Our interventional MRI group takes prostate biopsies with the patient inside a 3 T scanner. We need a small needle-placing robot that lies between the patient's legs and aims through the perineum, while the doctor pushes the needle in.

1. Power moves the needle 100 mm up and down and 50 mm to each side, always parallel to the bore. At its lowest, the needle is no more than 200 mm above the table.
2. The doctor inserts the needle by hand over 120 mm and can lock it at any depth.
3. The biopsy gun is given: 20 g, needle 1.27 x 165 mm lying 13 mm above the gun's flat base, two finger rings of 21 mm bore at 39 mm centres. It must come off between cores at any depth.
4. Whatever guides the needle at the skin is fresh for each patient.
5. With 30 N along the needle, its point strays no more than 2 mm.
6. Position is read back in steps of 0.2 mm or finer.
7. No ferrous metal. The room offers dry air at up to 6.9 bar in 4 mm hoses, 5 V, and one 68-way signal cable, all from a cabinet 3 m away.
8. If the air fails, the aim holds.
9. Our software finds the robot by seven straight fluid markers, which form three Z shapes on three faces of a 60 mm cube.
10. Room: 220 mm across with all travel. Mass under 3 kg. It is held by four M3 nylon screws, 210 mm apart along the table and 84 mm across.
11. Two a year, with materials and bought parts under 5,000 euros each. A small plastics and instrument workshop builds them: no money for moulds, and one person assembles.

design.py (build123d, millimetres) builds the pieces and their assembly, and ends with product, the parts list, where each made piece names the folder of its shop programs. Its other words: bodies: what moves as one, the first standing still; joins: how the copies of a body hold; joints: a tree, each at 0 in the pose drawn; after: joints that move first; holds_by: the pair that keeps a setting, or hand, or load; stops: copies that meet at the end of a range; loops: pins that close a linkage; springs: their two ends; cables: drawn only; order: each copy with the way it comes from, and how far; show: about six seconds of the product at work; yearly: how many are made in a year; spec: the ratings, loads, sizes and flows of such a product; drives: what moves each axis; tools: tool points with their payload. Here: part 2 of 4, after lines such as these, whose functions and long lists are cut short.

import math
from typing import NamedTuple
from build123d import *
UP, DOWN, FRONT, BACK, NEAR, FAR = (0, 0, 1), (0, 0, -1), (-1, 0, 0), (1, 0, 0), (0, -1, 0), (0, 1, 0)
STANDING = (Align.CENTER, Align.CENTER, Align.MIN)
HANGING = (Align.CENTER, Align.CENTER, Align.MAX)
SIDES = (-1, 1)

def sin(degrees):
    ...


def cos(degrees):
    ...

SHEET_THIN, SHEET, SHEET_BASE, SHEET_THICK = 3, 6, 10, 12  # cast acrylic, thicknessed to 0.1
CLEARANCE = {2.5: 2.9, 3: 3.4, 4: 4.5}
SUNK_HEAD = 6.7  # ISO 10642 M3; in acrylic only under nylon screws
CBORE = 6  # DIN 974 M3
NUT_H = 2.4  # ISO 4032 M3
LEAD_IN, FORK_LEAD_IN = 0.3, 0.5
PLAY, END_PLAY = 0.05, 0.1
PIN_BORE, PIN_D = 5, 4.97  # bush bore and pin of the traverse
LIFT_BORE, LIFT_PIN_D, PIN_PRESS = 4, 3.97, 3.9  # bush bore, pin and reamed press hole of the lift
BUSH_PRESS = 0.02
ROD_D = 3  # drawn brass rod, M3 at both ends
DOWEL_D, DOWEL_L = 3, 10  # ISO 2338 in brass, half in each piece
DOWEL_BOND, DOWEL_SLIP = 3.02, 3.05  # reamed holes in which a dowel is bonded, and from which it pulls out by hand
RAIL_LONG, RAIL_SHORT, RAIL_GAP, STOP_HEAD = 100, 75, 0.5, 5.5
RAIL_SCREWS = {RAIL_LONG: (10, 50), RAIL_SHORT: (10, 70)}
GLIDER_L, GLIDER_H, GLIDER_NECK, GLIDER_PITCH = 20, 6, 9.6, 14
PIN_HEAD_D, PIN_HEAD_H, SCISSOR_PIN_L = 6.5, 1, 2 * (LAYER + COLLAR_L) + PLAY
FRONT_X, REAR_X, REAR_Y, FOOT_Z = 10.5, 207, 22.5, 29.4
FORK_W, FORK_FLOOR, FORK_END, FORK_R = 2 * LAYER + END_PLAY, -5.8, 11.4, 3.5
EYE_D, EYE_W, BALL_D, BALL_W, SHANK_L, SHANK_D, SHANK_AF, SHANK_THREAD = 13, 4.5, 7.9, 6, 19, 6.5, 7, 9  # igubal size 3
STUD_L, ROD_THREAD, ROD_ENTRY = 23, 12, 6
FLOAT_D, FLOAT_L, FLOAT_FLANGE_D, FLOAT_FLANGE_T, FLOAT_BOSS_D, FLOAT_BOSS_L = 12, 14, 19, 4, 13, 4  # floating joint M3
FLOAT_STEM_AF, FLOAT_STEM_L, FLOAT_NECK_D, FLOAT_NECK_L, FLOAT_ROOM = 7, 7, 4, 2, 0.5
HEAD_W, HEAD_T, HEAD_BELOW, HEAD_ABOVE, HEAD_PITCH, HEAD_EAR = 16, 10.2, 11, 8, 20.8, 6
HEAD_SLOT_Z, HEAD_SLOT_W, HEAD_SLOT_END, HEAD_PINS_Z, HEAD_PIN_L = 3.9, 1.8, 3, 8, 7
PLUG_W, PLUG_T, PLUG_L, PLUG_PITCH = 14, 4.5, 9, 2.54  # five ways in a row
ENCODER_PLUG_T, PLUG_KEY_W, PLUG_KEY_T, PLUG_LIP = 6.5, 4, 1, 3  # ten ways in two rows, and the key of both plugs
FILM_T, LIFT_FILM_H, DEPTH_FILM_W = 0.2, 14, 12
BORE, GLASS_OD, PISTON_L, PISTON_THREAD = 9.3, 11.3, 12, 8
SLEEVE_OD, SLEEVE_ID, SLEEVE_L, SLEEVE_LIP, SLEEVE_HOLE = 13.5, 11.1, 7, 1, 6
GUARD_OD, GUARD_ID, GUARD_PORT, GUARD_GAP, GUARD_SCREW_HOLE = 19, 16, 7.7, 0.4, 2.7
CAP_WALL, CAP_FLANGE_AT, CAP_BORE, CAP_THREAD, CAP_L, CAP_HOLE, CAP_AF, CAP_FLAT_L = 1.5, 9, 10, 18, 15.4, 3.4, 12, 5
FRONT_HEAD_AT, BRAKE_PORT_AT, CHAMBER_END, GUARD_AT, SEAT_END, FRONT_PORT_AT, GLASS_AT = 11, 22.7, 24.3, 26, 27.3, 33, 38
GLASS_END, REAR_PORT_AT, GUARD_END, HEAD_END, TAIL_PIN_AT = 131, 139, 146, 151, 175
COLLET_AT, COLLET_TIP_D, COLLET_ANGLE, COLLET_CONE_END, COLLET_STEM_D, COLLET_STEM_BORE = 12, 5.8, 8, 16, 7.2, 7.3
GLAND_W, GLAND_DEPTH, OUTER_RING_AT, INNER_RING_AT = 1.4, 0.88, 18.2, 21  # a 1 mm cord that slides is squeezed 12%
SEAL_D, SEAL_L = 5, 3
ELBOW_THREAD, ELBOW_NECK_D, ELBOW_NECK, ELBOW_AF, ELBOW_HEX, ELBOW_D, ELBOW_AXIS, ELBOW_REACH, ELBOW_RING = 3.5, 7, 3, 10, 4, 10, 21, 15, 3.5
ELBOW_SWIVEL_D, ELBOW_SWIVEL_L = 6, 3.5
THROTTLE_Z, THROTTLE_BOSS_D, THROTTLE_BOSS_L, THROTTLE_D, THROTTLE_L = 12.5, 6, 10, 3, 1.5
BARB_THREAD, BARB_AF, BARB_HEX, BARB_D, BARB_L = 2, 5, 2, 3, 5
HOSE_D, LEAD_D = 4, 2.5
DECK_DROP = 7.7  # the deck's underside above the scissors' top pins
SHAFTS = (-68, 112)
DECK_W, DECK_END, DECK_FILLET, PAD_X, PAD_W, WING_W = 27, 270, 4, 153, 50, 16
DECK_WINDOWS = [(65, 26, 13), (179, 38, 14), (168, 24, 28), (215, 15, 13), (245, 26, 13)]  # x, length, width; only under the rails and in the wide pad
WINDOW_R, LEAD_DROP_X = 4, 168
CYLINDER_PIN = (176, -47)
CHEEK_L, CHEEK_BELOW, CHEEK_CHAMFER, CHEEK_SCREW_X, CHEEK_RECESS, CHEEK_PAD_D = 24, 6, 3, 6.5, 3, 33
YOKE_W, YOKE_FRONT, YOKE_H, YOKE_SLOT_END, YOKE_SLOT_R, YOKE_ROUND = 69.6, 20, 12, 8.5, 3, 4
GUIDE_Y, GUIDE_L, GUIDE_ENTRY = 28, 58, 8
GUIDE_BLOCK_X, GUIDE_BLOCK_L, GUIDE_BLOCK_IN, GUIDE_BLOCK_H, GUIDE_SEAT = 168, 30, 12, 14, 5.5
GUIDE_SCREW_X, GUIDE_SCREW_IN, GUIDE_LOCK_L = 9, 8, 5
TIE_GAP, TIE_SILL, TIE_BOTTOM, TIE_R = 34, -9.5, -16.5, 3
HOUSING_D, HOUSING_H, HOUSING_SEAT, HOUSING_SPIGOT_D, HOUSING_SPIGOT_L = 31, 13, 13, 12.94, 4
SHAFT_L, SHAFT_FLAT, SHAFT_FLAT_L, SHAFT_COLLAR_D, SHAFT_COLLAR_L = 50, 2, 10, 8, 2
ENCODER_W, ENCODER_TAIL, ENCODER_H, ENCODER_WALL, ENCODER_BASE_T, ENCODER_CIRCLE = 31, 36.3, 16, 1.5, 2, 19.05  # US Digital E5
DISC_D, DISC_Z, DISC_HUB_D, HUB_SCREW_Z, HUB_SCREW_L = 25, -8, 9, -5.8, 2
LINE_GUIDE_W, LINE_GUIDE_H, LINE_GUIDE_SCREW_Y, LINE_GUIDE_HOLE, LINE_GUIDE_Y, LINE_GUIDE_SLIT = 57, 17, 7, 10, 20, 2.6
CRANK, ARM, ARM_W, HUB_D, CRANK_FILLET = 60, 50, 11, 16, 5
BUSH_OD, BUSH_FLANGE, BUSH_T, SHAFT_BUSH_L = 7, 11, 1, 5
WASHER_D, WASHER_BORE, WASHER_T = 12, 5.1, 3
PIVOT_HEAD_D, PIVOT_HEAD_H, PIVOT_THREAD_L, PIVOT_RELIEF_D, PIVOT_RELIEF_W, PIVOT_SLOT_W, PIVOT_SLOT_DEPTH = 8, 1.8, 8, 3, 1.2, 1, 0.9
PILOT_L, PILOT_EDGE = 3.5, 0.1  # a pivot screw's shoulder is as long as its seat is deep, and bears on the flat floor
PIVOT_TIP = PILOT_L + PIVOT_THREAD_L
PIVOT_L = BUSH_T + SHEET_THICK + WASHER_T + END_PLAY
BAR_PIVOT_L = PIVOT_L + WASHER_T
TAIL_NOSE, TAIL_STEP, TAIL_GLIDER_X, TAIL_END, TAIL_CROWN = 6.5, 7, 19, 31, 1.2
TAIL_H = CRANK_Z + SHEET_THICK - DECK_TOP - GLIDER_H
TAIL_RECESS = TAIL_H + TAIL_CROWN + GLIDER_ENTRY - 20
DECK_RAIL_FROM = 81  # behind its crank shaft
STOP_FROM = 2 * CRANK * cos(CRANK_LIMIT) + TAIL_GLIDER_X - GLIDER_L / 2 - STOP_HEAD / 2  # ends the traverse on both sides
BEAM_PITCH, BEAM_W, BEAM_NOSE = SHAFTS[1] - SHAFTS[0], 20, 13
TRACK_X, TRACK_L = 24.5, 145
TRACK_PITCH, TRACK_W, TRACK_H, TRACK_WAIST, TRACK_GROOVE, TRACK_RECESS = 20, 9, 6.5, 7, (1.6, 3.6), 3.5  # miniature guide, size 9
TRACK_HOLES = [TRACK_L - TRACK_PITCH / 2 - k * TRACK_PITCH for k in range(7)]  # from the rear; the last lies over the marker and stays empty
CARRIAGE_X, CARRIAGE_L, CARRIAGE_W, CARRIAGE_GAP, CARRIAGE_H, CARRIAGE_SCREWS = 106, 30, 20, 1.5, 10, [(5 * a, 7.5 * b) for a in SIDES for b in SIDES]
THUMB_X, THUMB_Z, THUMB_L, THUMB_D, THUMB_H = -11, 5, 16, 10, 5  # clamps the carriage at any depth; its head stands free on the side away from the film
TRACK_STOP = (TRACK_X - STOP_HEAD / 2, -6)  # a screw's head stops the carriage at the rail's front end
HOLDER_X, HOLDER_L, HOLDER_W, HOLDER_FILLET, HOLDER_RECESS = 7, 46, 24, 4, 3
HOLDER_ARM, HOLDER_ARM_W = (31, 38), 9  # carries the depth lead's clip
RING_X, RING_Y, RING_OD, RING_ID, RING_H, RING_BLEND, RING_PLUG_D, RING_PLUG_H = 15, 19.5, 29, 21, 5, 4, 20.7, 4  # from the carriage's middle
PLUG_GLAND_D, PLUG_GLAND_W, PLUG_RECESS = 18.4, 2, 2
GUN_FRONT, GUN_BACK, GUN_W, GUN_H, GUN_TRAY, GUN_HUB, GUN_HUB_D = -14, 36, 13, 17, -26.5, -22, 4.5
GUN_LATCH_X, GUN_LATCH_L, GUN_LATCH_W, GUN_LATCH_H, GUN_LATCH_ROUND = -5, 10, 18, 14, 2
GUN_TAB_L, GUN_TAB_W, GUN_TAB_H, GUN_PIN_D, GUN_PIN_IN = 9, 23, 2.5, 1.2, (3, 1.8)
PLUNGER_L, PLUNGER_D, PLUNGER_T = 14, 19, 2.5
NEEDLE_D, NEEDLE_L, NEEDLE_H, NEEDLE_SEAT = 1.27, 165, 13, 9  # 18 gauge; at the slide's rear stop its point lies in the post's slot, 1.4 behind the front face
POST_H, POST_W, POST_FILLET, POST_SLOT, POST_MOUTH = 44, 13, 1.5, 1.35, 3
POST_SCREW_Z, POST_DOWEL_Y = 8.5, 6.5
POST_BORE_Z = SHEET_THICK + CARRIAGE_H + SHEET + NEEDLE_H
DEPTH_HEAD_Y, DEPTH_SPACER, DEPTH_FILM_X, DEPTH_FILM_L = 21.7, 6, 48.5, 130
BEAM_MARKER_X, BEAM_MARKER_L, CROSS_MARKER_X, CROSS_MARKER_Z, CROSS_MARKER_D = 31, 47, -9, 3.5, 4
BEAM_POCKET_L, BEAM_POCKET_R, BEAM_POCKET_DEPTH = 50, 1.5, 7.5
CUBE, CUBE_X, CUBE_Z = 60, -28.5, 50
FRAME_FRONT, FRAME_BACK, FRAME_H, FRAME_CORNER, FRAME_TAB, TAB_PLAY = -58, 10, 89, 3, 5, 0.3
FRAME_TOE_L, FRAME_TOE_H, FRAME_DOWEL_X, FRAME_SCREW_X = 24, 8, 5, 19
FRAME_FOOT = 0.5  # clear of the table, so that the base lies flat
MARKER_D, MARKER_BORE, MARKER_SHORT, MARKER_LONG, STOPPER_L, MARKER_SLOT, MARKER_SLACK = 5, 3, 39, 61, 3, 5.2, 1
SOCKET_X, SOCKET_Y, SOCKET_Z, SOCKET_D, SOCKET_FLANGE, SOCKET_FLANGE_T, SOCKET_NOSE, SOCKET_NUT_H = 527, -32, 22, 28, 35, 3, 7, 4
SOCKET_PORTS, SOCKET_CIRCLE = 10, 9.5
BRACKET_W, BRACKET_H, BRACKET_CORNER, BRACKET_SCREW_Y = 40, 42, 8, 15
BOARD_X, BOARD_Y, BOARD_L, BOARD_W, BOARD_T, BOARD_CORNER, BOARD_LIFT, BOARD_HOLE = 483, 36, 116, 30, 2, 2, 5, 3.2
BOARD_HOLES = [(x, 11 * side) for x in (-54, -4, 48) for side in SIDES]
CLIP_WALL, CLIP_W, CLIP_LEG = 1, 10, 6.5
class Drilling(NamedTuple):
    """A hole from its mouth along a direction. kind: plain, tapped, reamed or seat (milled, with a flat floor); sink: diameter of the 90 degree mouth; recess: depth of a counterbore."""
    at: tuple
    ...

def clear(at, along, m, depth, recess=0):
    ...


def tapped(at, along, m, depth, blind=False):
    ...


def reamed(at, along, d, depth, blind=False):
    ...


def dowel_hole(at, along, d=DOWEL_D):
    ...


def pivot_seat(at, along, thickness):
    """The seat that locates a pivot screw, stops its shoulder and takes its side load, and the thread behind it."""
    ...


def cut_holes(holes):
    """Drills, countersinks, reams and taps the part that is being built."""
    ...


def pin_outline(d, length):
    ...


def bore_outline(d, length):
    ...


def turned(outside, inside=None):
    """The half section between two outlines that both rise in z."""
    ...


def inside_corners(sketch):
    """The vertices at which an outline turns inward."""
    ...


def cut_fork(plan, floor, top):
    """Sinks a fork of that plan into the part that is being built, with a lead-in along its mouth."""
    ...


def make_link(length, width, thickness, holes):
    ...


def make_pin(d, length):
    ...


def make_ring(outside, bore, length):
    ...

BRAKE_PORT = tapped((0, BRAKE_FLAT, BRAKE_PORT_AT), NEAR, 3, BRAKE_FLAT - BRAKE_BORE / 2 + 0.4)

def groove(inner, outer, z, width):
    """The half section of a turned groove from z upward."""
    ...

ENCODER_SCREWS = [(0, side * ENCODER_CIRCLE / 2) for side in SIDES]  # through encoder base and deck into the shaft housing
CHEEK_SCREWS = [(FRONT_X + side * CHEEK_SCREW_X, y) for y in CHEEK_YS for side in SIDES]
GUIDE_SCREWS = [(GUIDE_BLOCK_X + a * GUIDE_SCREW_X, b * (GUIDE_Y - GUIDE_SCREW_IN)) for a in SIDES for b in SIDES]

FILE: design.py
DECK_HOLES = [
    *[reamed((x, 0, SHEET_THICK), DOWN, HOUSING_SEAT, SHEET_THICK) for x in SHAFTS],
    reamed((*CYLINDER_PIN, SHEET_THICK), DOWN, BUSH_OD, SHEET_THICK),
    *[clear((x, y, 0), UP, 2.5, SHEET_THICK) for x in SHAFTS for _, y in ENCODER_SCREWS],
    *[tapped((x + DECK_RAIL_FROM + u, 0, SHEET_THICK), DOWN, 3, SHEET_THICK) for x in SHAFTS for u in RAIL_SCREWS[RAIL_SHORT]],
    *[tapped((x + STOP_FROM, 0, SHEET_THICK), DOWN, 3, SHEET_THICK) for x in SHAFTS],
    *[clear((x, y, SHEET_THICK), DOWN, 3, SHEET_THICK, CHEEK_RECESS) for x, y in CHEEK_SCREWS],
    *[clear((x, y, SHEET_THICK), DOWN, 3, SHEET_THICK) for x, y in GUIDE_SCREWS],
    *[tapped((DECK_END, side * LINE_GUIDE_SCREW_Y, SHEET_THICK / 2), FRONT, 3, 8.5, True) for side in SIDES],
]


def make_deck():
    with BuildPart() as deck:
        with BuildSketch() as plan:
            with Locations((SHAFTS[0], 0)):
                Rectangle(DECK_END - SHAFTS[0], DECK_W, align=(Align.MIN, Align.CENTER))
            with Locations(*[(x, 0) for x in SHAFTS]):
                Circle(HOUSING_D / 2)
            with Locations((FRONT_X, 0)):
                Circle(CHEEK_PAD_D / 2)
            with Locations((PAD_X, 0)):
                Rectangle(CYLINDER_PIN[0] + WING_W / 2 - PAD_X, PAD_W, align=(Align.MIN, Align.CENTER))
            with Locations(CYLINDER_PIN):
                Circle(WING_W / 2)
                Rectangle(WING_W, -CYLINDER_PIN[1], align=(Align.CENTER, Align.MIN))
            fillet(inside_corners(plan.sketch), DECK_FILLET)
            for x, length, width in DECK_WINDOWS:
                with Locations((x, 0)):
                    RectangleRounded(length, width, WINDOW_R, mode=Mode.SUBTRACT)
        extrude(amount=SHEET_THICK)
        cut_holes(DECK_HOLES)
    return deck.part


CHEEK_HOLES = [reamed((0, 0, SHEET), DOWN, LIFT_BORE, SHEET), *[tapped((side * CHEEK_SCREW_X, DECK_DROP, SHEET / 2), NEAR, 3, 8, True) for side in SIDES]]


def make_deck_cheek():
    """Two of them hold the front scissor's top pin."""
    with BuildPart() as cheek:
        with BuildSketch() as side:
            with Locations((0, DECK_DROP)):
                Rectangle(CHEEK_L, DECK_DROP + CHEEK_BELOW, align=(Align.CENTER, Align.MAX))
            chamfer(side.vertices().group_by(Axis.Y)[0], CHEEK_CHAMFER)
        extrude(amount=SHEET)
        cut_holes(CHEEK_HOLES)
    return cheek.part


YOKE_HOLES = [*[reamed((0, side * YOKE_W / 2, 0), (0, -side, 0), LIFT_BORE, SCISSOR_PIN_L + 0.5, True) for side in SIDES],
              *[reamed((-YOKE_FRONT, side * GUIDE_Y, 0), BACK, LIFT_BORE, GUIDE_ENTRY + 1, True) for side in SIDES]]


def make_yoke():
    """Hinged on both rear scissors; its two rods slide under the deck while the deck is set level. It lies upside down here."""
    with BuildPart() as yoke:
        with Locations((YOKE_H / 2, 0, 0)):
            Box(YOKE_FRONT + YOKE_H / 2, YOKE_W, YOKE_H, align=(Align.MAX, Align.CENTER, Align.CENTER))
        fillet(yoke.edges().filter_by(Axis.Y).group_by(Axis.X)[-1], YOKE_ROUND)
        with BuildSketch(mode=Mode.PRIVATE) as forks:
            with Locations(*[(-YOKE_SLOT_END, side * REAR_Y) for side in SIDES]):
                RectangleRounded(YOKE_FRONT, FORK_W, YOKE_SLOT_R, align=(Align.MIN, Align.CENTER))
        cut_fork(forks.sketch, -YOKE_H / 2, YOKE_H / 2)
        cut_holes(YOKE_HOLES)
    return yoke.part


def make_guide_rod():
    return make_pin(LIFT_PIN_D, GUIDE_L)


GUIDE_BLOCK_OUT = YOKE_W / 2 - GUIDE_Y
GUIDE_BLOCK_HOLES = [reamed((-GUIDE_BLOCK_L / 2, 0, 0), BACK, GUIDE_SEAT, GUIDE_BLOCK_L),
                     tapped((0, GUIDE_BLOCK_OUT, 0), NEAR, 3, GUIDE_BLOCK_OUT - LIFT_BORE / 2),
                     *[tapped((side * GUIDE_SCREW_X, -GUIDE_SCREW_IN, DECK_DROP), DOWN, 3, GUIDE_BLOCK_H) for side in SIDES]]


def make_guide_block():
    """A set screw locks its rod once the deck is level, so that all three scissors share the needle's thrust"""
    with BuildPart() as block:
        with Locations((0, -GUIDE_BLOCK_IN, DECK_DROP)):
            Box(GUIDE_BLOCK_L, GUIDE_BLOCK_IN + GUIDE_BLOCK_OUT, GUIDE_BLOCK_H, align=(Align.CENTER, Align.MIN, Align.MAX))
        cut_holes(GUIDE_BLOCK_HOLES)
    return block.part


TIE_HOLES = [reamed((side * GUIDE_Y, 0, SHEET), DOWN, LIFT_BORE, SHEET) for side in SIDES]


def make_tie_plate():
    """Joins the guide rods' front ends under the rear encoder."""
    with BuildPart() as plate:
        with BuildSketch() as side:
            with Locations((0, TIE_BOTTOM)):
                Rectangle(YOKE_W, YOKE_H / 2 - TIE_BOTTOM, align=(Align.CENTER, Align.MIN))
            with Locations((0, TIE_SILL)):
                Rectangle(TIE_GAP, YOKE_W, align=(Align.CENTER, Align.MIN), mode=Mode.SUBTRACT)
            fillet(side.vertices().group_by(Axis.Y)[0] + side.vertices().group_by(Axis.Y)[-1], TIE_R)
        extrude(amount=SHEET)
        cut_holes(TIE_HOLES)
    return plate.part


HOUSING_OUTSIDE = [(HOUSING_SPIGOT_D - 2 * LEAD_IN, -HOUSING_SPIGOT_L), (HOUSING_SPIGOT_D, LEAD_IN - HOUSING_SPIGOT_L), (HOUSING_SPIGOT_D, 0),
                   (HOUSING_D, 0), (HOUSING_D, HOUSING_H - LEAD_IN), (HOUSING_D - 2 * LEAD_IN, HOUSING_H)]
HOUSING_INSIDE = [(d, z - HOUSING_SPIGOT_L) for d, z in bore_outline(BUSH_OD, HOUSING_SPIGOT_L + HOUSING_H)]
HOUSING_HOLES = [tapped((x, y, 0), UP, 2.5, 7.5, True) for x, y in ENCODER_SCREWS]


def make_shaft_housing():
    with BuildPart() as housing:
        revolve(turned(HOUSING_OUTSIDE, HOUSING_INSIDE), Axis.Z)
        cut_holes(HOUSING_HOLES)
    return housing.part


SHAFT_COLLAR_Z = SHAFT_L - SHEET_THICK - HOUSING_H - HOUSING_SPIGOT_L - 2 * BUSH_T - END_PLAY - SHAFT_COLLAR_L
SHAFT_OUTLINE = [*pin_outline(PIN_D, SHAFT_L)[:2], (PIN_D, SHAFT_COLLAR_Z), (SHAFT_COLLAR_D, SHAFT_COLLAR_Z),
                 (SHAFT_COLLAR_D, SHAFT_COLLAR_Z + SHAFT_COLLAR_L), (PIN_D, SHAFT_COLLAR_Z + SHAFT_COLLAR_L), *pin_outline(PIN_D, SHAFT_L)[2:]]


def make_crank_shaft():
    """Carries a crank on its flat and the code disc at its lower end; its collar runs under the housing"""
    with BuildPart() as shaft:
        revolve(turned(SHAFT_OUTLINE), Axis.Z)
        with Locations((-SHAFT_FLAT, 0, SHAFT_L)):
            Box(PIN_D, PIN_D, SHAFT_FLAT_L, align=(Align.MAX, Align.CENTER, Align.MAX), mode=Mode.SUBTRACT)
    return shaft.part


def make_line_guide():
    """Leads the hoses and the encoder leads off the deck's tail; a lead with its plugs on goes in by the slit"""
    with BuildPart() as guide:
        with BuildSketch():
            SlotOverall(LINE_GUIDE_W, LINE_GUIDE_H)
            with Locations(*[(side * LINE_GUIDE_Y, 0) for side in SIDES]):
                Circle(LINE_GUIDE_HOLE / 2, mode=Mode.SUBTRACT)
            with Locations((LINE_GUIDE_W / 2, 0)):
                Rectangle(LINE_GUIDE_HOLE, LINE_GUIDE_SLIT, mode=Mode.SUBTRACT)
            with Locations(*[(side * LINE_GUIDE_SCREW_Y, 0) for side in SIDES]):
                Circle(CLEARANCE[3] / 2, mode=Mode.SUBTRACT)
        extrude(amount=SHEET_THIN)
    return guide.part


# ================================================================ Traverse
REAR_CRANK_HOLES = [reamed((0, 0, SHEET_THICK), DOWN, PIN_BORE, SHEET_THICK), reamed((CRANK, 0, SHEET_THICK), DOWN, BUSH_OD, SHEET_THICK),
                    *pivot_seat((0, ARM, 0), UP, SHEET_THICK), tapped((-HUB_D / 2, 0, SHEET_THICK / 2), BACK, 3, HUB_D / 2 - 1.8)]
FRONT_CRANK_HOLES = [*REAR_CRANK_HOLES, tapped((0, -ARM, 0), UP, 3, SHEET_THICK)]


def make_crank(arms, holes):
    with BuildPart() as crank:
        with BuildSketch() as plan:
            Circle(HUB_D / 2)
            for x, y in arms:
                SlotCenterPoint((x / 2, y / 2), (x, y), ARM_W)
            fillet(inside_corners(plan.sketch), CRANK_FILLET)
        extrude(amount=SHEET_THICK)
        cut_holes(holes)
    return crank.part


def make_front_crank():
    """Its arms go to the long link, the coupling bar and the cylinder."""
    return make_crank([(CRANK, 0), (0, ARM), (0, -ARM)], FRONT_CRANK_HOLES)


def make_rear_crank():
    return make_crank([(CRANK, 0), (0, ARM)], REAR_CRANK_HOLES)


LONG_LINK_HOLES = [*pivot_seat((-CRANK, 0, SHEET_THICK), DOWN, SHEET_THICK), *pivot_seat((0, 0, 0), UP, SHEET_THICK), *pivot_seat((CRANK, 0, 0), UP, SHEET_THICK)]
COUPLING_BAR_HOLES = [reamed((side * BEAM_PITCH / 2, 0, SHEET_THICK), DOWN, BUSH_OD, SHEET_THICK) for side in SIDES]


def make_long_link():
    """Twice the crank's length, so that its tip moves straight across."""
    return make_link(2 * CRANK, ARM_W, SHEET_THICK, LONG_LINK_HOLES)


def make_coupling_bar():
    return make_link(BEAM_PITCH, ARM_W, SHEET_THICK, COUPLING_BAR_HOLES)


TAIL_BLOCK_HOLES = [reamed((0, TAIL_H, SHEET_THICK / 2), NEAR, BUSH_OD, SHEET_THICK),
                    *[clear((TAIL_GLIDER_X + side * GLIDER_PITCH / 2, TAIL_H + TAIL_CROWN, SHEET_THICK / 2), NEAR, 3, TAIL_H + TAIL_CROWN, TAIL_RECESS) for side in SIDES]]


def make_tail_block():
    """Seen from the side: its nose carries the long link's tail, its foot stands on a glider."""
    with BuildPart() as block:
        with BuildSketch():
            with Locations((TAIL_STEP, 0)):
                Rectangle(TAIL_END - TAIL_STEP, TAIL_H + TAIL_CROWN, align=Align.MIN)
            with Locations((TAIL_STEP, TAIL_H)):
                Rectangle(TAIL_NOSE + TAIL_STEP, SHEET_THICK, align=Align.MAX)
        extrude(amount=SHEET_THICK)
        cut_holes(TAIL_BLOCK_HOLES)
    return block.part


def pivot_outline(length):
    return [(3, -PIVOT_TIP), (4, 0.5 - PIVOT_TIP), (4, -PILOT_L), (PIN_D - 2 * PILOT_EDGE, -PILOT_L), (PIN_D, PILOT_EDGE - PILOT_L), (PIN_D, length),
            (PIVOT_HEAD_D, length), (PIVOT_HEAD_D, length + PIVOT_HEAD_H - 0.5), (PIVOT_HEAD_D - 1, length + PIVOT_HEAD_H)]


def make_pivot_screw(length=PIVOT_L):
    """A brass shoulder screw, M4, whose shoulder enters its seat at z = 0.

    It is drawn down on the seat's floor with 0.05 N m (12 MPa), which leaves the joint 0.1 of end play, and has a thread locker that is safe for acrylic.
    """
    with BuildPart() as screw:
        revolve(turned(pivot_outline(length)), Axis.Z)
        revolve(groove(PIVOT_RELIEF_D, 4, -PILOT_L - PIVOT_RELIEF_W, PIVOT_RELIEF_W), Axis.Z, mode=Mode.SUBTRACT)
        with Locations((0, 0, length + PIVOT_HEAD_H)):
            Box(PIVOT_HEAD_D, PIVOT_SLOT_W, PIVOT_SLOT_DEPTH, align=HANGING, mode=Mode.SUBTRACT)
    return screw.part


def make_bar_pivot_screw():
    return make_pivot_screw(BAR_PIVOT_L)


def make_thrust_washer():
    return make_ring(WASHER_D, WASHER_BORE, WASHER_T)


# ================================================================ Needle beam
BEAM_HOLES = [
    *[reamed((x, 0, 0), UP, BUSH_OD, SHEET_THICK) for x in (0, BEAM_PITCH)],
    *[tapped((TRACK_X + x, 0, SHEET_THICK), DOWN, 3, SHEET_THICK) for x in TRACK_HOLES[:-1]],
    tapped((*TRACK_STOP, SHEET_THICK), DOWN, 3, SHEET_THICK),
    tapped((-BEAM_NOSE, 0, POST_SCREW_Z), BACK, 3, 7, True),
    *[dowel_hole((-BEAM_NOSE, side * POST_DOWEL_Y, POST_SCREW_Z), BACK, DOWEL_BOND) for side in SIDES],
    Drilling((CROSS_MARKER_X, -BEAM_W / 2, CROSS_MARKER_Z), FAR, CROSS_MARKER_D + 0.1, BEAM_W),
]


def make_needle_beam():
    with BuildPart() as beam:
        with BuildSketch():
            with Locations((BEAM_PITCH, 0)):
                Circle(BEAM_W / 2)
                Rectangle(BEAM_PITCH + BEAM_NOSE, BEAM_W, align=(Align.MAX, Align.CENTER))
        extrude(amount=SHEET_THICK)
        with BuildSketch():
            with Locations((BEAM_MARKER_X, 0)):
                RectangleRounded(BEAM_POCKET_L, MARKER_SLOT, BEAM_POCKET_R)
        extrude(amount=BEAM_POCKET_DEPTH, mode=Mode.SUBTRACT)
        cut_holes(BEAM_HOLES)
    return beam.part


def make_needle_rail():
    with BuildPart() as rail:
        with BuildSketch(Plane.YZ):
            Rectangle(TRACK_W, TRACK_H, align=(Align.CENTER, Align.MIN))
            with Locations(*[(side * TRACK_W / 2, sum(TRACK_GROOVE) / 2) for side in SIDES]):
                Rectangle(TRACK_W - TRACK_WAIST, TRACK_GROOVE[1] - TRACK_GROOVE[0], mode=Mode.SUBTRACT)
        extrude(amount=TRACK_L)
        cut_holes([clear((x, 0, TRACK_H), DOWN, 3, TRACK_H, TRACK_RECESS) for x in TRACK_HOLES])
    return rail.part


CARRIAGE_HOLES = [*[tapped((x, y, CARRIAGE_H), DOWN, 3, 4, True) for x, y in CARRIAGE_SCREWS],
                  tapped((THUMB_X, -CARRIAGE_W / 2, THUMB_Z), FAR, 3, (CARRIAGE_W - TRACK_W) / 2)]


def make_needle_carriage():
    with BuildPart() as carriage:
        with BuildSketch(Plane.YZ):
            with Locations((0, CARRIAGE_H)):
                Rectangle(CARRIAGE_W, CARRIAGE_H - CARRIAGE_GAP, align=(Align.CENTER, Align.MAX))
            Rectangle(TRACK_W + 2 * PLAY, TRACK_H + PLAY, align=(Align.CENTER, Align.MIN), mode=Mode.SUBTRACT)
            with Locations(*[(side * (TRACK_W / 2 + PLAY), sum(TRACK_GROOVE) / 2) for side in SIDES]):
                Rectangle(TRACK_W - TRACK_WAIST, TRACK_GROOVE[1] - TRACK_GROOVE[0] - 2 * PLAY)
        extrude(amount=CARRIAGE_L / 2, both=True)
        cut_holes(CARRIAGE_HOLES)
    return carriage.part


POST_HOLES = [clear((0, POST_SCREW_Z, SHEET), DOWN, 3, SHEET), Drilling((0, POST_BORE_Z, 0), UP, POST_SLOT, SHEET, sink=POST_SLOT + 4 * LEAD_IN),
              *[reamed((side * POST_DOWEL_Y, POST_SCREW_Z, 0), UP, DOWEL_SLIP, SHEET) for side in SIDES]]


def post_outline():
    with BuildSketch() as face:
        Rectangle(BEAM_W, SHEET_THICK + 2, align=(Align.CENTER, Align.MIN))
        Rectangle(POST_W, POST_H, align=(Align.CENTER, Align.MIN))
        fillet(face.vertices().group_by(Axis.Y)[-1] + inside_corners(face.sketch), POST_FILLET)
    return face.sketch


def make_guide_post():
    """The needle lies in an open slot, so that the gun lifts straight off for each core. A fresh, gas-sterilised post slips on two dowels for each case."""
    with BuildPart() as post:
        extrude(post_outline(), amount=SHEET)
        with Locations((0, POST_BORE_Z, 0)):
            Box(POST_SLOT, POST_H, SHEET, align=(Align.CENTER, Align.MIN, Align.MIN), mode=Mode.SUBTRACT)
        with BuildSketch():
            with Locations((0, POST_H)):
                RegularPolygon(POST_MOUTH / 2, 4)
        extrude(amount=SHEET, mode=Mode.SUBTRACT)  # lead-in
        cut_holes(POST_HOLES)
    return post.part


DEPTH_HEAD_SCREWS = [(RING_X + side * HEAD_PITCH / 2, DEPTH_HEAD_Y) for side in SIDES]
HOLDER_HOLES = [*[clear((x, y, SHEET), DOWN, 3, SHEET, HOLDER_RECESS) for x, y in CARRIAGE_SCREWS],
                *[tapped((RING_X, side * RING_Y, SHEET), DOWN, 3, SHEET) for side in SIDES],
                *[tapped((x, y, 0), UP, 2.5, SHEET) for x, y in DEPTH_HEAD_SCREWS], tapped((*HOLDER_ARM, 0), UP, 3, SHEET)]


def make_gun_holder():
    """Finger and thumb push the slide by its two lobes."""
    with BuildPart() as holder:
        with BuildSketch() as plan:
            with Locations((HOLDER_X, 0)):
                RectangleRounded(HOLDER_L, HOLDER_W, 2)
            with Locations(*[(RING_X, side * RING_Y) for side in SIDES]):
                Circle(RING_OD / 2)
            fillet([v for v in inside_corners(plan.sketch) if v.X < RING_X], HOLDER_FILLET)
            SlotCenterPoint((Vector(RING_X, RING_Y) + Vector(HOLDER_ARM)) / 2, HOLDER_ARM, HOLDER_ARM_W)
        extrude(amount=SHEET)
        cut_holes(HOLDER_HOLES)
    return holder.part


RING_PLUG_INSIDE = [(CLEARANCE[3], 0), (CLEARANCE[3], RING_PLUG_H - PLUG_RECESS), (CBORE, RING_PLUG_H - PLUG_RECESS), (CBORE, RING_PLUG_H)]


def make_ring_plug():
    """A finger ring of the gun is pushed over its O-ring; the gun goes on and comes off with about 20 N."""
    with BuildPart() as plug:
        revolve(turned(pin_outline(RING_PLUG_D, RING_PLUG_H), RING_PLUG_INSIDE), Axis.Z)
        revolve(groove(PLUG_GLAND_D, RING_ID, (RING_PLUG_H - PLUG_GLAND_W) / 2, PLUG_GLAND_W), Axis.Z, mode=Mode.SUBTRACT)
    return plug.part


# ================================================================ Fiducial frame
FLOOR_Z = CUBE_Z - CUBE / 2
TAB_XS = (FRAME_FRONT + FRAME_TAB / 2, -FRAME_TAB / 2)
FRAME_SIDE_HOLES = [dowel_hole((FRAME_DOWEL_X, SHEET_BASE, SHEET / 2), FAR), clear((FRAME_SCREW_X, SHEET_BASE + FRAME_TOE_H, SHEET / 2), NEAR, 3, FRAME_TOE_H)]


def make_fiducial_side(slant):
    """Both sides are cemented to the floor while they stand on the base's dowels."""
    with BuildPart() as plate:
        with BuildSketch() as side:
            with Locations((FRAME_FRONT, FRAME_FOOT)):
                Rectangle(FRAME_BACK - FRAME_FRONT, FRAME_H - FRAME_FOOT, align=Align.MIN)
            fillet(side.vertices().group_by(Axis.Y)[-1], FRAME_CORNER)
            with Locations((0, FRAME_FOOT)):
                Rectangle(FRAME_TOE_L, SHEET_BASE + FRAME_TOE_H - FRAME_FOOT, align=Align.MIN)
            fillet(inside_corners(side.sketch), FRAME_CORNER)
            Rectangle(FRAME_TOE_L, SHEET_BASE, align=Align.MIN, mode=Mode.SUBTRACT)
            with Locations(*[(x, FLOOR_Z) for x in TAB_XS]):
                Rectangle(FRAME_TAB + TAB_PLAY, SHEET + TAB_PLAY, mode=Mode.SUBTRACT)
            with Locations(*[(CUBE_X, CUBE_Z + s * CUBE / 2) for s in SIDES]):
                Rectangle(MARKER_SHORT + MARKER_SLACK, MARKER_SLOT, mode=Mode.SUBTRACT)
            with Locations((CUBE_X, CUBE_Z)):
                Rectangle(MARKER_LONG + MARKER_SLACK, MARKER_SLOT, rotation=slant, mode=Mode.SUBTRACT)
        extrude(amount=SHEET)
        cut_holes(FRAME_SIDE_HOLES)
    return plate.part


def make_fiducial_near_side():
    return make_fiducial_side(-45)


def make_fiducial_far_side():
    return make_fiducial_side(45)


def make_fiducial_floor():
    with BuildPart() as floor:
        with BuildSketch():
            Rectangle(-FRAME_FRONT, CUBE - SHEET, align=(Align.MAX, Align.CENTER))
            with Locations(*[(x, 0) for x in TAB_XS]):
                Rectangle(FRAME_TAB, CUBE + SHEET)
            with Locations((CUBE_X, 0)):
                Rectangle(MARKER_LONG + MARKER_SLACK, MARKER_SLOT, rotation=45, mode=Mode.SUBTRACT)
        extrude(amount=SHEET)
    return floor.part


# ================================================================ Connections
BRACKET_HOLES = [tapped((side * BRACKET_SCREW_Y, 0, SHEET_BASE / 2), FAR, 3, 7.5, True) for side in SIDES]


def make_socket_bracket():
    with BuildPart() as bracket:
        with BuildSketch() as face:
            Rectangle(BRACKET_W, BRACKET_H, align=(Align.CENTER, Align.MIN))
            fillet(face.vertices().group_by(Axis.Y)[-1], BRACKET_CORNER)
            with Locations((0, SOCKET_Z)):
                Circle(SOCKET_D / 2 + 0.2, mode=Mode.SUBTRACT)
        extrude(amount=SHEET_BASE)
        cut_holes(BRACKET_HOLES)
    return bracket.part


def make_encoder_board():
    with BuildPart() as board:
        with BuildSketch():
            RectangleRounded(BOARD_L, BOARD_W, BOARD_CORNER)
            with Locations(*BOARD_HOLES):
                Circle(BOARD_HOLE / 2, mode=Mode.SUBTRACT)
        extrude(amount=BOARD_T)
    return board.part


# ================================================================ Bought parts
def make_sleeve(outside, bore, length):
    with BuildPart() as sleeve:
        with BuildSketch():
            Circle(outside / 2)
            Circle(bore / 2, mode=Mode.SUBTRACT)
        extrude(amount=length)
    return sleeve.part


def make_flanged_bush(seat, flange, thickness, length, bore=PIN_BORE):
    """The flange's underside is at z = 0."""
    with BuildPart() as bush:
        outside, end = seat + BUSH_PRESS, thickness - length
        revolve(turned([(outside - 0.4, end), (outside, end + 0.4), (outside, 0), (flange, 0), (flange, thickness)], [(bore, end), (bore, thickness)]), Axis.Z)
    return bush.part

def make_screw(head, m, length):
    """Countersunk (ISO 10642), cap (ISO 4762), pan (ISO 7045) or set screw (ISO 4026)."""
    shank = [(0.8 * m, -length), (m, 0.1 * m - length)]
    top = {"sunk": [(m, (m - SUNK_HEAD) / 2), (SUNK_HEAD, 0)],
           "cap": [(m, 0), (1.5 * m + 1, 0), (1.5 * m + 1, 0.9 * m), (1.3 * m + 1, m)],
           "pan": [(m, 0), (1.2 * m + 2, 0), (1.2 * m + 2, 0.36 * m), (1.6 * m, 0.65 * m), (1.1 * m, 0.8 * m)],
           "set": [(m, 0)]}[head]
    with BuildPart() as screw:
        revolve(turned(shank + top), Axis.Z)
        with BuildSketch(Plane.XY.offset(top[-1][1])):
            if head == "pan":
                Rectangle(m, 0.2 * m)
                Rectangle(0.2 * m, m)
            else:
                RegularPolygon({"sunk": 2, "cap": 0.5 * m + 1, "set": 1.5}[head] / 2, 6, major_radius=False)
        extrude(amount=-0.4 * m, mode=Mode.SUBTRACT)
    return screw.part


def make_nut(across_flats=5.5, bore=3, height=NUT_H):
    with BuildPart() as nut:
        with BuildSketch():
            RegularPolygon(across_flats / 2, 6, major_radius=False)
            Circle(bore / 2, mode=Mode.SUBTRACT)
        extrude(amount=height)
    return nut.part


def make_thumb_screw():
    with BuildPart() as screw:
        revolve(turned([(2.4, -THUMB_L), (3, LEAD_IN - THUMB_L), (3, 0), *pin_outline(THUMB_D, THUMB_H)]), Axis.Z)
        with PolarLocations(THUMB_D / 2, 16):
            Box(0.6, 0.6, THUMB_H, rotation=(0, 0, 45), align=STANDING, mode=Mode.SUBTRACT)  # knurl
    return screw.part


def make_floating_joint_case():
    """Its stud points to -z; its flange and boss seat the lift spring. The stem floats in it, so that the rail puts no side load on the piston rod."""
    with BuildPart() as case:
        flange_at = FLOAT_L - FLOAT_BOSS_L - FLOAT_FLANGE_T
        flange = [(d, flange_at + z) for d, z in pin_outline(FLOAT_FLANGE_D, FLOAT_FLANGE_T)]
        boss = [(FLOAT_BOSS_D, FLOAT_L - FLOAT_BOSS_L), *pin_outline(FLOAT_BOSS_D, FLOAT_L)[2:]]
        revolve(turned([(FLOAT_D - 2, 0), (FLOAT_D, 1), (FLOAT_D, flange_at), *flange, *boss]), Axis.Z)
        Cylinder(ROD_D / 2, NUT_H + ROD_ENTRY, align=HANGING)
        with Locations(*[(0, side * FLOAT_D / 2, 0) for side in SIDES]):
            Box(FLOAT_D, 2, flange_at - 1, align=STANDING, mode=Mode.SUBTRACT)  # spanner flats
        cut_holes([Drilling((0, 0, FLOAT_L), DOWN, FLOAT_NECK_D + 2 * FLOAT_ROOM, FLOAT_NECK_L)])
    return case.part


def make_floating_joint_stem():
    with BuildPart() as stem:
        with BuildSketch():
            RegularPolygon(FLOAT_STEM_AF / 2, 6, major_radius=False)
            Circle(ROD_D / 2, mode=Mode.SUBTRACT)
        extrude(amount=FLOAT_STEM_L)
        Cylinder(FLOAT_NECK_D / 2, FLOAT_NECK_L, align=HANGING)
    return stem.part


def make_stud():
    with BuildPart() as stud:
        Cylinder(ROD_D / 2, STUD_L, align=HANGING)
    return stud.part


def make_o_ring(bore, cord=1):
    with BuildPart() as ring:
        Torus((bore + cord) / 2, cord / 2)
    return ring.part


def make_rod_end():
    """The ball's bore runs along z, the shank toward +x."""
    with BuildPart() as end:
        Cylinder(EYE_D / 2, EYE_W)
        fillet(end.edges().filter_by(GeomType.CIRCLE), 0.8)
        with BuildSketch(Plane.YZ.offset(BALL_D / 2)):
            Circle(EYE_W / 2 - 0.1)
        with BuildSketch(Plane.YZ.offset(SHANK_L - SHANK_THREAD)):
            Circle(SHANK_D / 2)
        loft()
        with BuildSketch(Plane.YZ.offset(SHANK_L)):
            Circle(SHANK_D / 2)
        extrude(amount=-SHANK_THREAD)
        with BuildSketch(Plane.YZ.offset(SHANK_L)):
            RegularPolygon(SHANK_AF / 2, 6, major_radius=False)
        extrude(amount=-4)
        Sphere(BALL_D / 2 + 0.02, mode=Mode.SUBTRACT)
        cut_holes([Drilling((SHANK_L, 0, 0), FRONT, ROD_D, SHANK_THREAD)])
    return end.part


def make_rod_end_ball():
    with BuildPart() as ball:
        Sphere(BALL_D / 2)
        Box(EYE_D, EYE_D, BALL_W, mode=Mode.INTERSECT)
        Hole((ROD_D + PLAY) / 2)
    return ball.part


def make_piston():
    with BuildPart() as piston:
        revolve(turned(pin_outline(BORE - 0.04, PISTON_L)), Axis.Z)
        cut_holes([Drilling((0, 0, 0), UP, ROD_D, PISTON_THREAD + 1)])
    return piston.part


def make_end_sleeve():
    """Seals the glass in a head, and keeps its end off the hard floor."""
    with BuildPart() as sleeve:
        inside = [(SLEEVE_HOLE, 0), (SLEEVE_HOLE, SLEEVE_LIP), (SLEEVE_ID, SLEEVE_LIP), (SLEEVE_ID, SLEEVE_L)]
        revolve(turned([(SLEEVE_OD, 0), (SLEEVE_OD, SLEEVE_L)], inside), Axis.Z)
    return sleeve.part


def make_elbow_stud():
    with BuildPart() as stud:
        Cylinder(2.5, ELBOW_THREAD, align=HANGING)
        Cylinder(ELBOW_NECK_D / 2, ELBOW_NECK, align=STANDING)
        with BuildSketch(Plane.XY.offset(ELBOW_NECK)):
            RegularPolygon(ELBOW_AF / 2, 6, major_radius=False)
        extrude(amount=ELBOW_HEX)
        with Locations((0, 0, ELBOW_NECK + ELBOW_HEX)):
            CounterBoreHole(1.25, ELBOW_SWIVEL_D / 2, ELBOW_SWIVEL_L)
    return stud.part


THROTTLE_SEAT = tapped((THROTTLE_BOSS_L, 0, THROTTLE_Z), FRONT, THROTTLE_D, THROTTLE_D + 1)


def make_elbow_body():
    with BuildPart() as body:
        seat = ELBOW_NECK + ELBOW_HEX
        with Locations((0, 0, seat)):
            Cylinder(ELBOW_D / 2 - 0.3, ELBOW_AXIS - seat + ELBOW_D / 2 - 1, align=STANDING)
            Cylinder(ELBOW_SWIVEL_D / 2, ELBOW_SWIVEL_L, align=HANGING)
        fillet(body.edges().sort_by(Axis.Z)[-1], 2)
        with Locations(Plane((0, 0, ELBOW_AXIS), z_dir=BACK)):
            Cylinder(ELBOW_D / 2 - 1.5, ELBOW_REACH, align=STANDING)
        with Locations(Plane((ELBOW_REACH, 0, ELBOW_AXIS), z_dir=BACK)):
            Cylinder(ELBOW_D / 2, ELBOW_REACH - 6, align=HANGING)
        with Locations(Plane((0, 0, THROTTLE_Z), z_dir=BACK)):
            Cylinder(THROTTLE_BOSS_D / 2, THROTTLE_BOSS_L, align=STANDING)
        mouth = (ELBOW_REACH, 0, ELBOW_AXIS)
        cut_holes([Drilling((0, 0, seat - ELBOW_SWIVEL_L), UP, 2.5, ELBOW_AXIS - seat + ELBOW_SWIVEL_L + 1.5), Drilling(mouth, FRONT, ELBOW_SWIVEL_D, ELBOW_SWIVEL_L),
                   Drilling(mouth, FRONT, HOSE_D, ELBOW_REACH - 3), Drilling(mouth, FRONT, 2, ELBOW_REACH), THROTTLE_SEAT])
    return body.part


def make_throttle_screw():
    """Its slotted end stands out of the elbow's boss."""
    with BuildPart() as screw:
        with Locations((0, 0, THROTTLE_L)):
            Cylinder(THROTTLE_D / 2, THROTTLE_L + THROTTLE_D, align=HANGING)
            Box(THROTTLE_D, 0.6, THROTTLE_L / 2, align=HANGING, mode=Mode.SUBTRACT)
    return screw.part


def make_elbow_ring():
    with BuildPart() as ring:
        outside = [(ELBOW_SWIVEL_D, -ELBOW_SWIVEL_L), (ELBOW_SWIVEL_D, 1.5), (9, 1.5), (9, ELBOW_RING - 0.5), (8, ELBOW_RING)]
        revolve(turned(outside, [(HOSE_D, -ELBOW_SWIVEL_L), (HOSE_D, ELBOW_RING)]), Axis.Z)
    return ring.part


def make_barb():
    with BuildPart() as barb:
        Cylinder(1.5, BARB_THREAD, align=HANGING)
        chamfer(barb.edges().sort_by(Axis.Z)[0], LEAD_IN)
        with BuildSketch():
            RegularPolygon(BARB_AF / 2, 6, major_radius=False)
        extrude(amount=BARB_HEX)
        revolve(turned([(BARB_D - 0.4, BARB_HEX), (BARB_D - 0.4, BARB_HEX + 2), (BARB_D + 0.3, BARB_HEX + 2), (BARB_D - 0.7, BARB_HEX + BARB_L)]), Axis.Z)
        Hole(0.7)
    return barb.part


def encoder_plan():
    with BuildSketch() as plan:
        Circle(ENCODER_W / 2)
        Rectangle(ENCODER_TAIL, ENCODER_W, align=(Align.MIN, Align.CENTER))
    return plan.sketch


def make_encoder_base():
    """Its mounting face is at z = 0."""
    with BuildPart() as base:
        extrude(encoder_plan(), amount=-ENCODER_BASE_T)
        cut_holes([Drilling((0, 0, 0), DOWN, SHAFT_COLLAR_D, ENCODER_BASE_T), *[clear((x, y, 0), DOWN, 2.5, ENCODER_BASE_T) for x, y in ENCODER_SCREWS]])
    return base.part


def make_encoder_cover():
    """The read head and the line driver, with its socket, lie in its tail."""
    with BuildPart() as cover:
        extrude(Pos(0, 0, -ENCODER_BASE_T) * encoder_plan(), amount=ENCODER_BASE_T - ENCODER_H)
        fillet(cover.edges().group_by(Axis.Z)[0], 1.2)
        Cylinder(ENCODER_W / 2 - ENCODER_WALL, ENCODER_H - ENCODER_WALL, align=HANGING, mode=Mode.SUBTRACT)
        with Locations((ENCODER_TAIL, 0, -ENCODER_H / 2)):
            Box(PLUG_L, PLUG_W - PLAY, ENCODER_PLUG_T, mode=Mode.SUBTRACT)
            Box(PLUG_L, PLUG_KEY_W + PLAY, ENCODER_PLUG_T / 2 + PLUG_KEY_T + PLAY, align=STANDING, mode=Mode.SUBTRACT)
    return cover.part


DISC_HOLES = [tapped((0, DISC_HUB_D / 2, HUB_SCREW_Z), NEAR, 2.5, (DISC_HUB_D - PIN_BORE) / 2 + 0.5)]


def make_encoder_disc():
    with BuildPart() as disc:
        with Locations((0, 0, DISC_Z)):
            Cylinder(DISC_D / 2, 0.4)
            Cylinder(DISC_HUB_D / 2, 8)
        Hole(PIN_BORE / 2)
        cut_holes(DISC_HOLES)
    return disc.part


def make_read_head():
    """Its mounting face is at z = 0; the film enters its slot from -y."""
    with BuildPart() as head:
        with BuildSketch():
            with Locations((0, -HEAD_BELOW)):
                RectangleRounded(HEAD_W, HEAD_BELOW + HEAD_ABOVE, 2, align=(Align.CENTER, Align.MIN))
            SlotCenterToCenter(HEAD_PITCH, HEAD_EAR)
            with Locations(*[(side * HEAD_PITCH / 2, 0) for side in SIDES]):
                Circle(1.35, mode=Mode.SUBTRACT)
        extrude(amount=HEAD_T)
        with Locations((0, -HEAD_SLOT_END, HEAD_SLOT_Z)):
            Box(2 * HEAD_PITCH, HEAD_BELOW, HEAD_SLOT_W, align=(Align.CENTER, Align.MAX, Align.CENTER), mode=Mode.SUBTRACT)
        with Locations(Plane((0, HEAD_ABOVE, HEAD_PINS_Z), x_dir=BACK, z_dir=FAR)):
            with GridLocations(PLUG_PITCH, 0, 5, 1):
                Cylinder(0.35, HEAD_PIN_L, align=STANDING)
    return head.part


def make_lead_plug():
    """Its lip lies over the read head's back, so that it goes on one way only."""
    with BuildPart() as plug:
        Box(PLUG_W, PLUG_T, PLUG_L, align=STANDING)
        with Locations((0, -PLUG_T / 2, -PLUG_LIP)):
            Box(PLUG_KEY_W, PLUG_KEY_T, PLUG_LIP + PLUG_L, align=(Align.CENTER, Align.MAX, Align.MIN))
        with GridLocations(PLUG_PITCH, 0, 5, 1):
            Cylinder(0.35, HEAD_PIN_L, align=STANDING, mode=Mode.SUBTRACT)
    return plug.part


def make_encoder_plug():
    """Ten ways, for three differential pairs and the supply; a rib keys it in the encoder's socket."""
    with BuildPart() as plug:
        Box(PLUG_W, ENCODER_PLUG_T, PLUG_L, align=STANDING)
        Box(PLUG_KEY_W, ENCODER_PLUG_T / 2 + PLUG_KEY_T, PLUG_L, align=(Align.CENTER, Align.MIN, Align.MIN))
        with GridLocations(PLUG_PITCH, PLUG_PITCH, 5, 2):
            Cylinder(0.35, HEAD_PIN_L, align=STANDING, mode=Mode.SUBTRACT)
    return plug.part


def make_film(length, width):
    with BuildPart() as film:
        Box(length, width, FILM_T, align=Align.MIN)
    return film.part


def make_marker(length, d=MARKER_D):
    """A glass tube of contrast fluid, centred on the origin; length includes its stoppers."""
    with BuildPart() as tube:
        Cylinder(d / 2, length - 2 * STOPPER_L)
        Hole((d - MARKER_D + MARKER_BORE) / 2)
    return tube.part


def make_stopper(d=MARKER_D):
    with BuildPart() as stopper:
        Cylinder(d / 2, STOPPER_L, align=STANDING)
        Cylinder(1.15 * (d - MARKER_D + MARKER_BORE) / 2, STOPPER_L, align=HANGING)
    return stopper.part


def make_gun_body():
    """The origin lies under the gun, over the carriage's middle."""
    with BuildPart() as gun:
        with Locations((GUN_FRONT, 0, 0)):
            Box(GUN_BACK - GUN_FRONT, GUN_W, GUN_H, align=(Align.MIN, Align.CENTER, Align.MIN))
        fillet(gun.edges().filter_by(Axis.X).group_by(Axis.Z)[-1], 1.5)
        with BuildSketch() as plan:
            with Locations((GUN_FRONT, 0)):
                Rectangle(GUN_BACK - GUN_FRONT, GUN_W, align=(Align.MIN, Align.CENTER))
            with Locations(*[(RING_X, side * RING_Y) for side in SIDES]):
                Circle(RING_OD / 2)
            fillet(inside_corners(plan.sketch), RING_BLEND)
            with Locations(*[(RING_X, side * RING_Y) for side in SIDES]):
                Circle(RING_ID / 2, mode=Mode.SUBTRACT)
            with Locations((GUN_TRAY, 0)):
                RectangleRounded(20, GUN_W + 2, 1.5, align=(Align.MIN, Align.CENTER))
        extrude(amount=RING_H)
        with BuildSketch(Plane.YZ.offset(GUN_LATCH_X)) as latch:
            Rectangle(GUN_LATCH_W, GUN_LATCH_H, align=(Align.CENTER, Align.MIN))
            fillet(latch.vertices().group_by(Axis.Y)[-1], GUN_LATCH_ROUND)
        extrude(amount=GUN_LATCH_L / 2, both=True)  # latch housing
        with BuildSketch():
            with Locations((GUN_LATCH_X, 0)):
                RectangleRounded(GUN_TAB_L, GUN_TAB_W, 1)
        extrude(amount=GUN_TAB_H)  # latch tabs
        with BuildSketch(Plane.XZ):
            Polygon((GUN_BACK - 16, 0), (GUN_BACK, 0), (GUN_BACK, GUN_H - 3), (GUN_BACK - 3, GUN_H - 3), (GUN_BACK - 16, RING_H + 1), align=None)
        extrude(amount=GUN_W / 2 + 1.5, both=True)  # side webs
        with Locations(Plane((GUN_HUB, 0, NEEDLE_H), z_dir=BACK)):
            Cylinder(GUN_HUB_D / 2, GUN_FRONT - GUN_HUB, align=STANDING)
        with Locations((RING_X - 6, 0, GUN_H), *[(RING_X - 6, side * GUN_W / 2, RING_H + 2) for side in SIDES]):
            Box(17, 1.5, 1.5, mode=Mode.SUBTRACT)  # stroke windows
        pins = [Drilling((GUN_BACK - GUN_PIN_IN[0], side * GUN_W / 2, GUN_H - GUN_PIN_IN[1]), (0, -side, 0), GUN_PIN_D, 1) for side in SIDES]
        cut_holes([Drilling((GUN_HUB, 0, NEEDLE_H), BACK, NEEDLE_D, NEEDLE_SEAT), *pins])
    return gun.part


def make_gun_plunger():
    with BuildPart() as plunger:
        with BuildSketch(Plane.YZ.offset(GUN_BACK)):
            with Locations((0, GUN_H / 2)):
                Rectangle(3, GUN_H - 2)
                with GridLocations(0, GUN_H - 4, 1, 2):
                    Rectangle(GUN_W - 3, 2)
        extrude(amount=PLUNGER_L - PLUNGER_T)
        with Locations(Plane((GUN_BACK + PLUNGER_L, 0, GUN_H / 2), z_dir=BACK)):
            Cylinder(PLUNGER_D / 2, PLUNGER_T, align=HANGING)
        fillet(plunger.edges().sort_by(Axis.X)[-1], 1)
    return plunger.part


def make_gun_trigger():
    with BuildPart() as trigger:
        with BuildSketch(Plane.XZ) as side:
            Polygon((GUN_TRAY + 2, RING_H), (GUN_FRONT, RING_H), (GUN_FRONT, RING_H + 5), (GUN_TRAY + 6, RING_H + 5), align=None)
            fillet(side.vertices().group_by(Axis.Y)[-1].sort_by(Axis.X)[0], RING_H)
        extrude(amount=GUN_W / 2 - 1, both=True)
    return trigger.part


def make_needle():
    with BuildPart() as needle:
        Cylinder(NEEDLE_D / 2, NEEDLE_L, align=STANDING)
        split(bisect_by=Plane((0, 0, NEEDLE_L - 2.5), z_dir=(cos(16), 0, sin(16))), keep=Keep.BOTTOM)
    return needle.part


def make_hose_socket():
    """Its flange seats at z = 0; ten barbs point to -z."""
    with BuildPart() as socket:
        Cylinder(SOCKET_FLANGE / 2, SOCKET_FLANGE_T, align=STANDING)
        Cylinder(SOCKET_D / 2, SHEET_BASE + SOCKET_NOSE, align=HANGING)
        with PolarLocations(SOCKET_CIRCLE, SOCKET_PORTS):
            Cylinder(BARB_D / 2, SHEET_BASE + SOCKET_NOSE + BARB_L, align=HANGING)
            Hole(0.9)
    return socket.part


def make_p_clip(bore, screw=4):
    """Its screw stands at the origin, its loop lies toward +y."""
    reach = CLIP_LEG + bore / 2
    with BuildPart() as clip:
        with BuildSketch(Plane.YZ):
            with Locations((reach, bore / 2 + CLIP_WALL)):
                Circle(bore / 2 + CLIP_WALL)
            with Locations((reach, 0)):
                Rectangle(reach + 4.5, 2 * CLIP_WALL, align=(Align.MAX, Align.MIN))
            with Locations((reach, bore / 2 + CLIP_WALL)):
                Circle(bore / 2, mode=Mode.SUBTRACT)
        extrude(amount=CLIP_W / 2, both=True)
        Hole(screw / 2 + 0.1)
    return clip.part


# ================================================================ Where each copy goes, what it moves with, and its turn in the assembly
PLACES, BODIES, JOINS, ORDER, SCREWS = {}, {"base": []}, [], [], {}


def frame(at, z=UP, x=None):
    return Plane(at, x_dir=x, z_dir=z).location


def turn(x, y, z, angle):
    return Location((x, y, z), (0, 0, angle))


def z_of(location):
    return tuple(round(v, 6) for v in location.z_axis.direction)


def against(way):
    return tuple(-v for v in way)


def place(piece, at, body):
    """Adds one copy and gives its name."""
    PLACES.setdefault(piece, []).append(at)
    name = f"{piece}-{len(PLACES[piece])}"
    BODIES.setdefault(body, []).append(name)
    return name


def put(steps, copies, way=UP, travel=40):
    steps.append({"put": list(copies), "from": list(way), "travel": travel})


def fit(steps, piece, at, body, way=None, travel=40, press=(), glue=()):
    """Adds one copy and its step; it comes from its own +z unless a way is given."""
    name = place(piece, at, body)
    put(steps, [name], way or z_of(at), travel)
    JOINS.extend([[name, other, "press"] for other in press] + [[name, other, "glue"] for other in glue])
    return name


def screw_in(steps, kind, spots, body):
    """Screws of one kind, such as ("Brass", "sunk", 3, 12), that all go in the same way."""
    stuff, head, m, length = kind
    piece = f"{stuff} {'countersunk' if head == 'sunk' else head} screw M{m}x{length}"
    SCREWS[piece] = kind
    names = [place(piece, at, body) for at in spots]
    put(steps, names, z_of(spots[0]), length + 2)
    return names


def aside(name, steps):
    """What is built on the bench first."""
    ORDER.append({"group": name, "steps": steps})
    return ["@" + name]


def bushed(name, piece, at, body, bush, seats):
    """A piece with its bushes pressed in; gives the group and the piece's copy."""
    steps = []
    host = fit(steps, piece, at, body)
    for seat in seats:
        fit(steps, bush, at * seat, body, travel=15, press=[host])
    return aside(name, steps), host


def dowels(steps, mouths, body, host, join="press"):
    """Dowels, pressed or bonded half way into holes whose mouths face their own +z."""
    names = [place("Dowel", at * Pos(0, 0, -DOWEL_L / 2), body) for at in mouths]
    put(steps, names, z_of(mouths[0]), DOWEL_L)
    JOINS.extend([[name, host, join] for name in names])


def rod_end(steps, at, body, ball_body):
    """A lock nut and a rod end, screwed on to a rod that lies toward the rod end's +x."""
    way = against(tuple(at.x_axis.direction))
    fit(steps, "Nylon nut M3", at * frame((SHANK_L, 0, 0), BACK, FAR), body, way, 12)
    put(steps, [place("Rod end", at, body), place("Rod end ball", at, ball_body)], way, 9)


def pivot(steps, at, way, body, host, spaced=False):
    """A pivot screw with its washer and its thread locker; at is on the host's tapped face, and the head lies toward way."""
    seat, length = frame(at, way), BAR_PIVOT_L if spaced else PIVOT_L
    washer = fit(steps, "Thrust washer", seat * Pos(0, 0, length - END_PLAY / 2 - WASHER_T), body, travel=5)
    fit(steps, "Bar pivot screw" if spaced else "Pivot screw", seat, body, travel=length + PIVOT_TIP + 2, glue=[host])
    return washer


def marker(steps, piece, length, at, body, host, way, stopper="Marker stopper"):
    tube = place(piece, at, body)
    ends = [place(stopper, at * frame((0, 0, side * (length / 2 - STOPPER_L)), (0, 0, side)), body) for side in SIDES]
    JOINS.extend([[end, tube, "press"] for end in ends] + [[tube, host, "glue"]])
    put(aside_steps := [], [tube])
    for end, side in zip(ends, SIDES):
        put(aside_steps, [end], [side * v for v in z_of(at)], 5)
    put(steps, aside(tube, aside_steps), way, 25)


def cylinder(axis, at, case, rod_body, rod_piece, rod_at, rod_l):
    """A cylinder with its brake; gives the steps that build it."""
    fore, aft, brake = against(z_of(at)), z_of(at), f"{axis} brake"
    collet_steps, piston_steps, head_steps, steps = [], [], [], []
    collet = fit(collet_steps, "Brake collet", at, case)
    fit(collet_steps, "Rod seal", at * Pos(0, 0, SEAT_END - SEAL_L), case, aft, 5, glue=[collet])
    fit(collet_steps, "Brake lining", at * Pos(0, 0, COLLET_AT), case, fore, 6, glue=[collet])
    fit(collet_steps, "Collet O-ring", at * Pos(0, 0, INNER_RING_AT), case, fore, 10)
    brake_piston = fit(piston_steps, "Brake piston", at, brake)
    fit(piston_steps, "Piston O-ring", at * Pos(0, 0, OUTER_RING_AT), brake, aft, 6)
    head = fit(head_steps, "Front head", at, case)
    put(head_steps, aside(f"{axis} collet", collet_steps), fore, 18)
    JOINS.append([collet, head, "glue"])
    put(head_steps, aside(f"{axis} brake piston", piston_steps), fore, 14)
    spring = fit(head_steps, "Brake spring", at * Pos(0, 0, CAP_WALL), case, fore, 5)
    cap = fit(head_steps, "Brake cap", at, case, fore, 16)
    fit(head_steps, "Brake barb", at * frame(BRAKE_PORT.at, FAR), case, travel=5)
    glass = place("Glass tube", at * Pos(0, 0, GLASS_AT), case)
    piston_face = at * Pos(0, 0, rod_at + rod_l - PISTON_THREAD)
    piston = place("Graphite piston", piston_face, rod_body)
    put(steps, [glass, piston])
    # The rod is screwed in with epoxy and its nut is locked on the piston's face, with the piston slid to the glass's mouth, before the heads go on.
    rod = fit(rod_steps := [], rod_piece, at * Pos(0, 0, rod_at), rod_body, glue=[piston])
    fit(rod_steps, "Brass nut M3", piston_face * Pos(0, 0, -NUT_H), rod_body, aft, ROD_THREAD)
    put(steps, aside(rod, rod_steps), fore, GLASS_END)
    fit(steps, "End sleeve", at * Pos(0, 0, GLASS_AT - SLEEVE_LIP), case, fore, GLASS_AT - rod_at + 5, press=[glass])
    fit(steps, "End sleeve", at * frame((0, 0, GLASS_END + SLEEVE_LIP), DOWN), case, aft, 8, press=[glass])
    put(steps, aside(f"{axis} front head", head_steps), fore, GLASS_AT - rod_at + 5)
    guard = fit(steps, "Guard tube", at, case, aft, GLASS_END, glue=[head])
    rear_head = fit(steps, "Rear head", at, case, aft, 22, glue=[guard])
    for side in SIDES:
        screw_in(steps, ("Nylon", "pan", 2.5, 4), [at * frame((0, side * GUARD_OD / 2, z), (0, side, 0)) for z in (FRONT_PORT_AT, REAR_PORT_AT)], case)
    CYLINDERS[axis] = dict(at=at, glass=glass, piston=piston, brake_piston=brake_piston, collet=collet, cap=cap, spring=spring, guard=guard, rear_head=rear_head)
    return steps
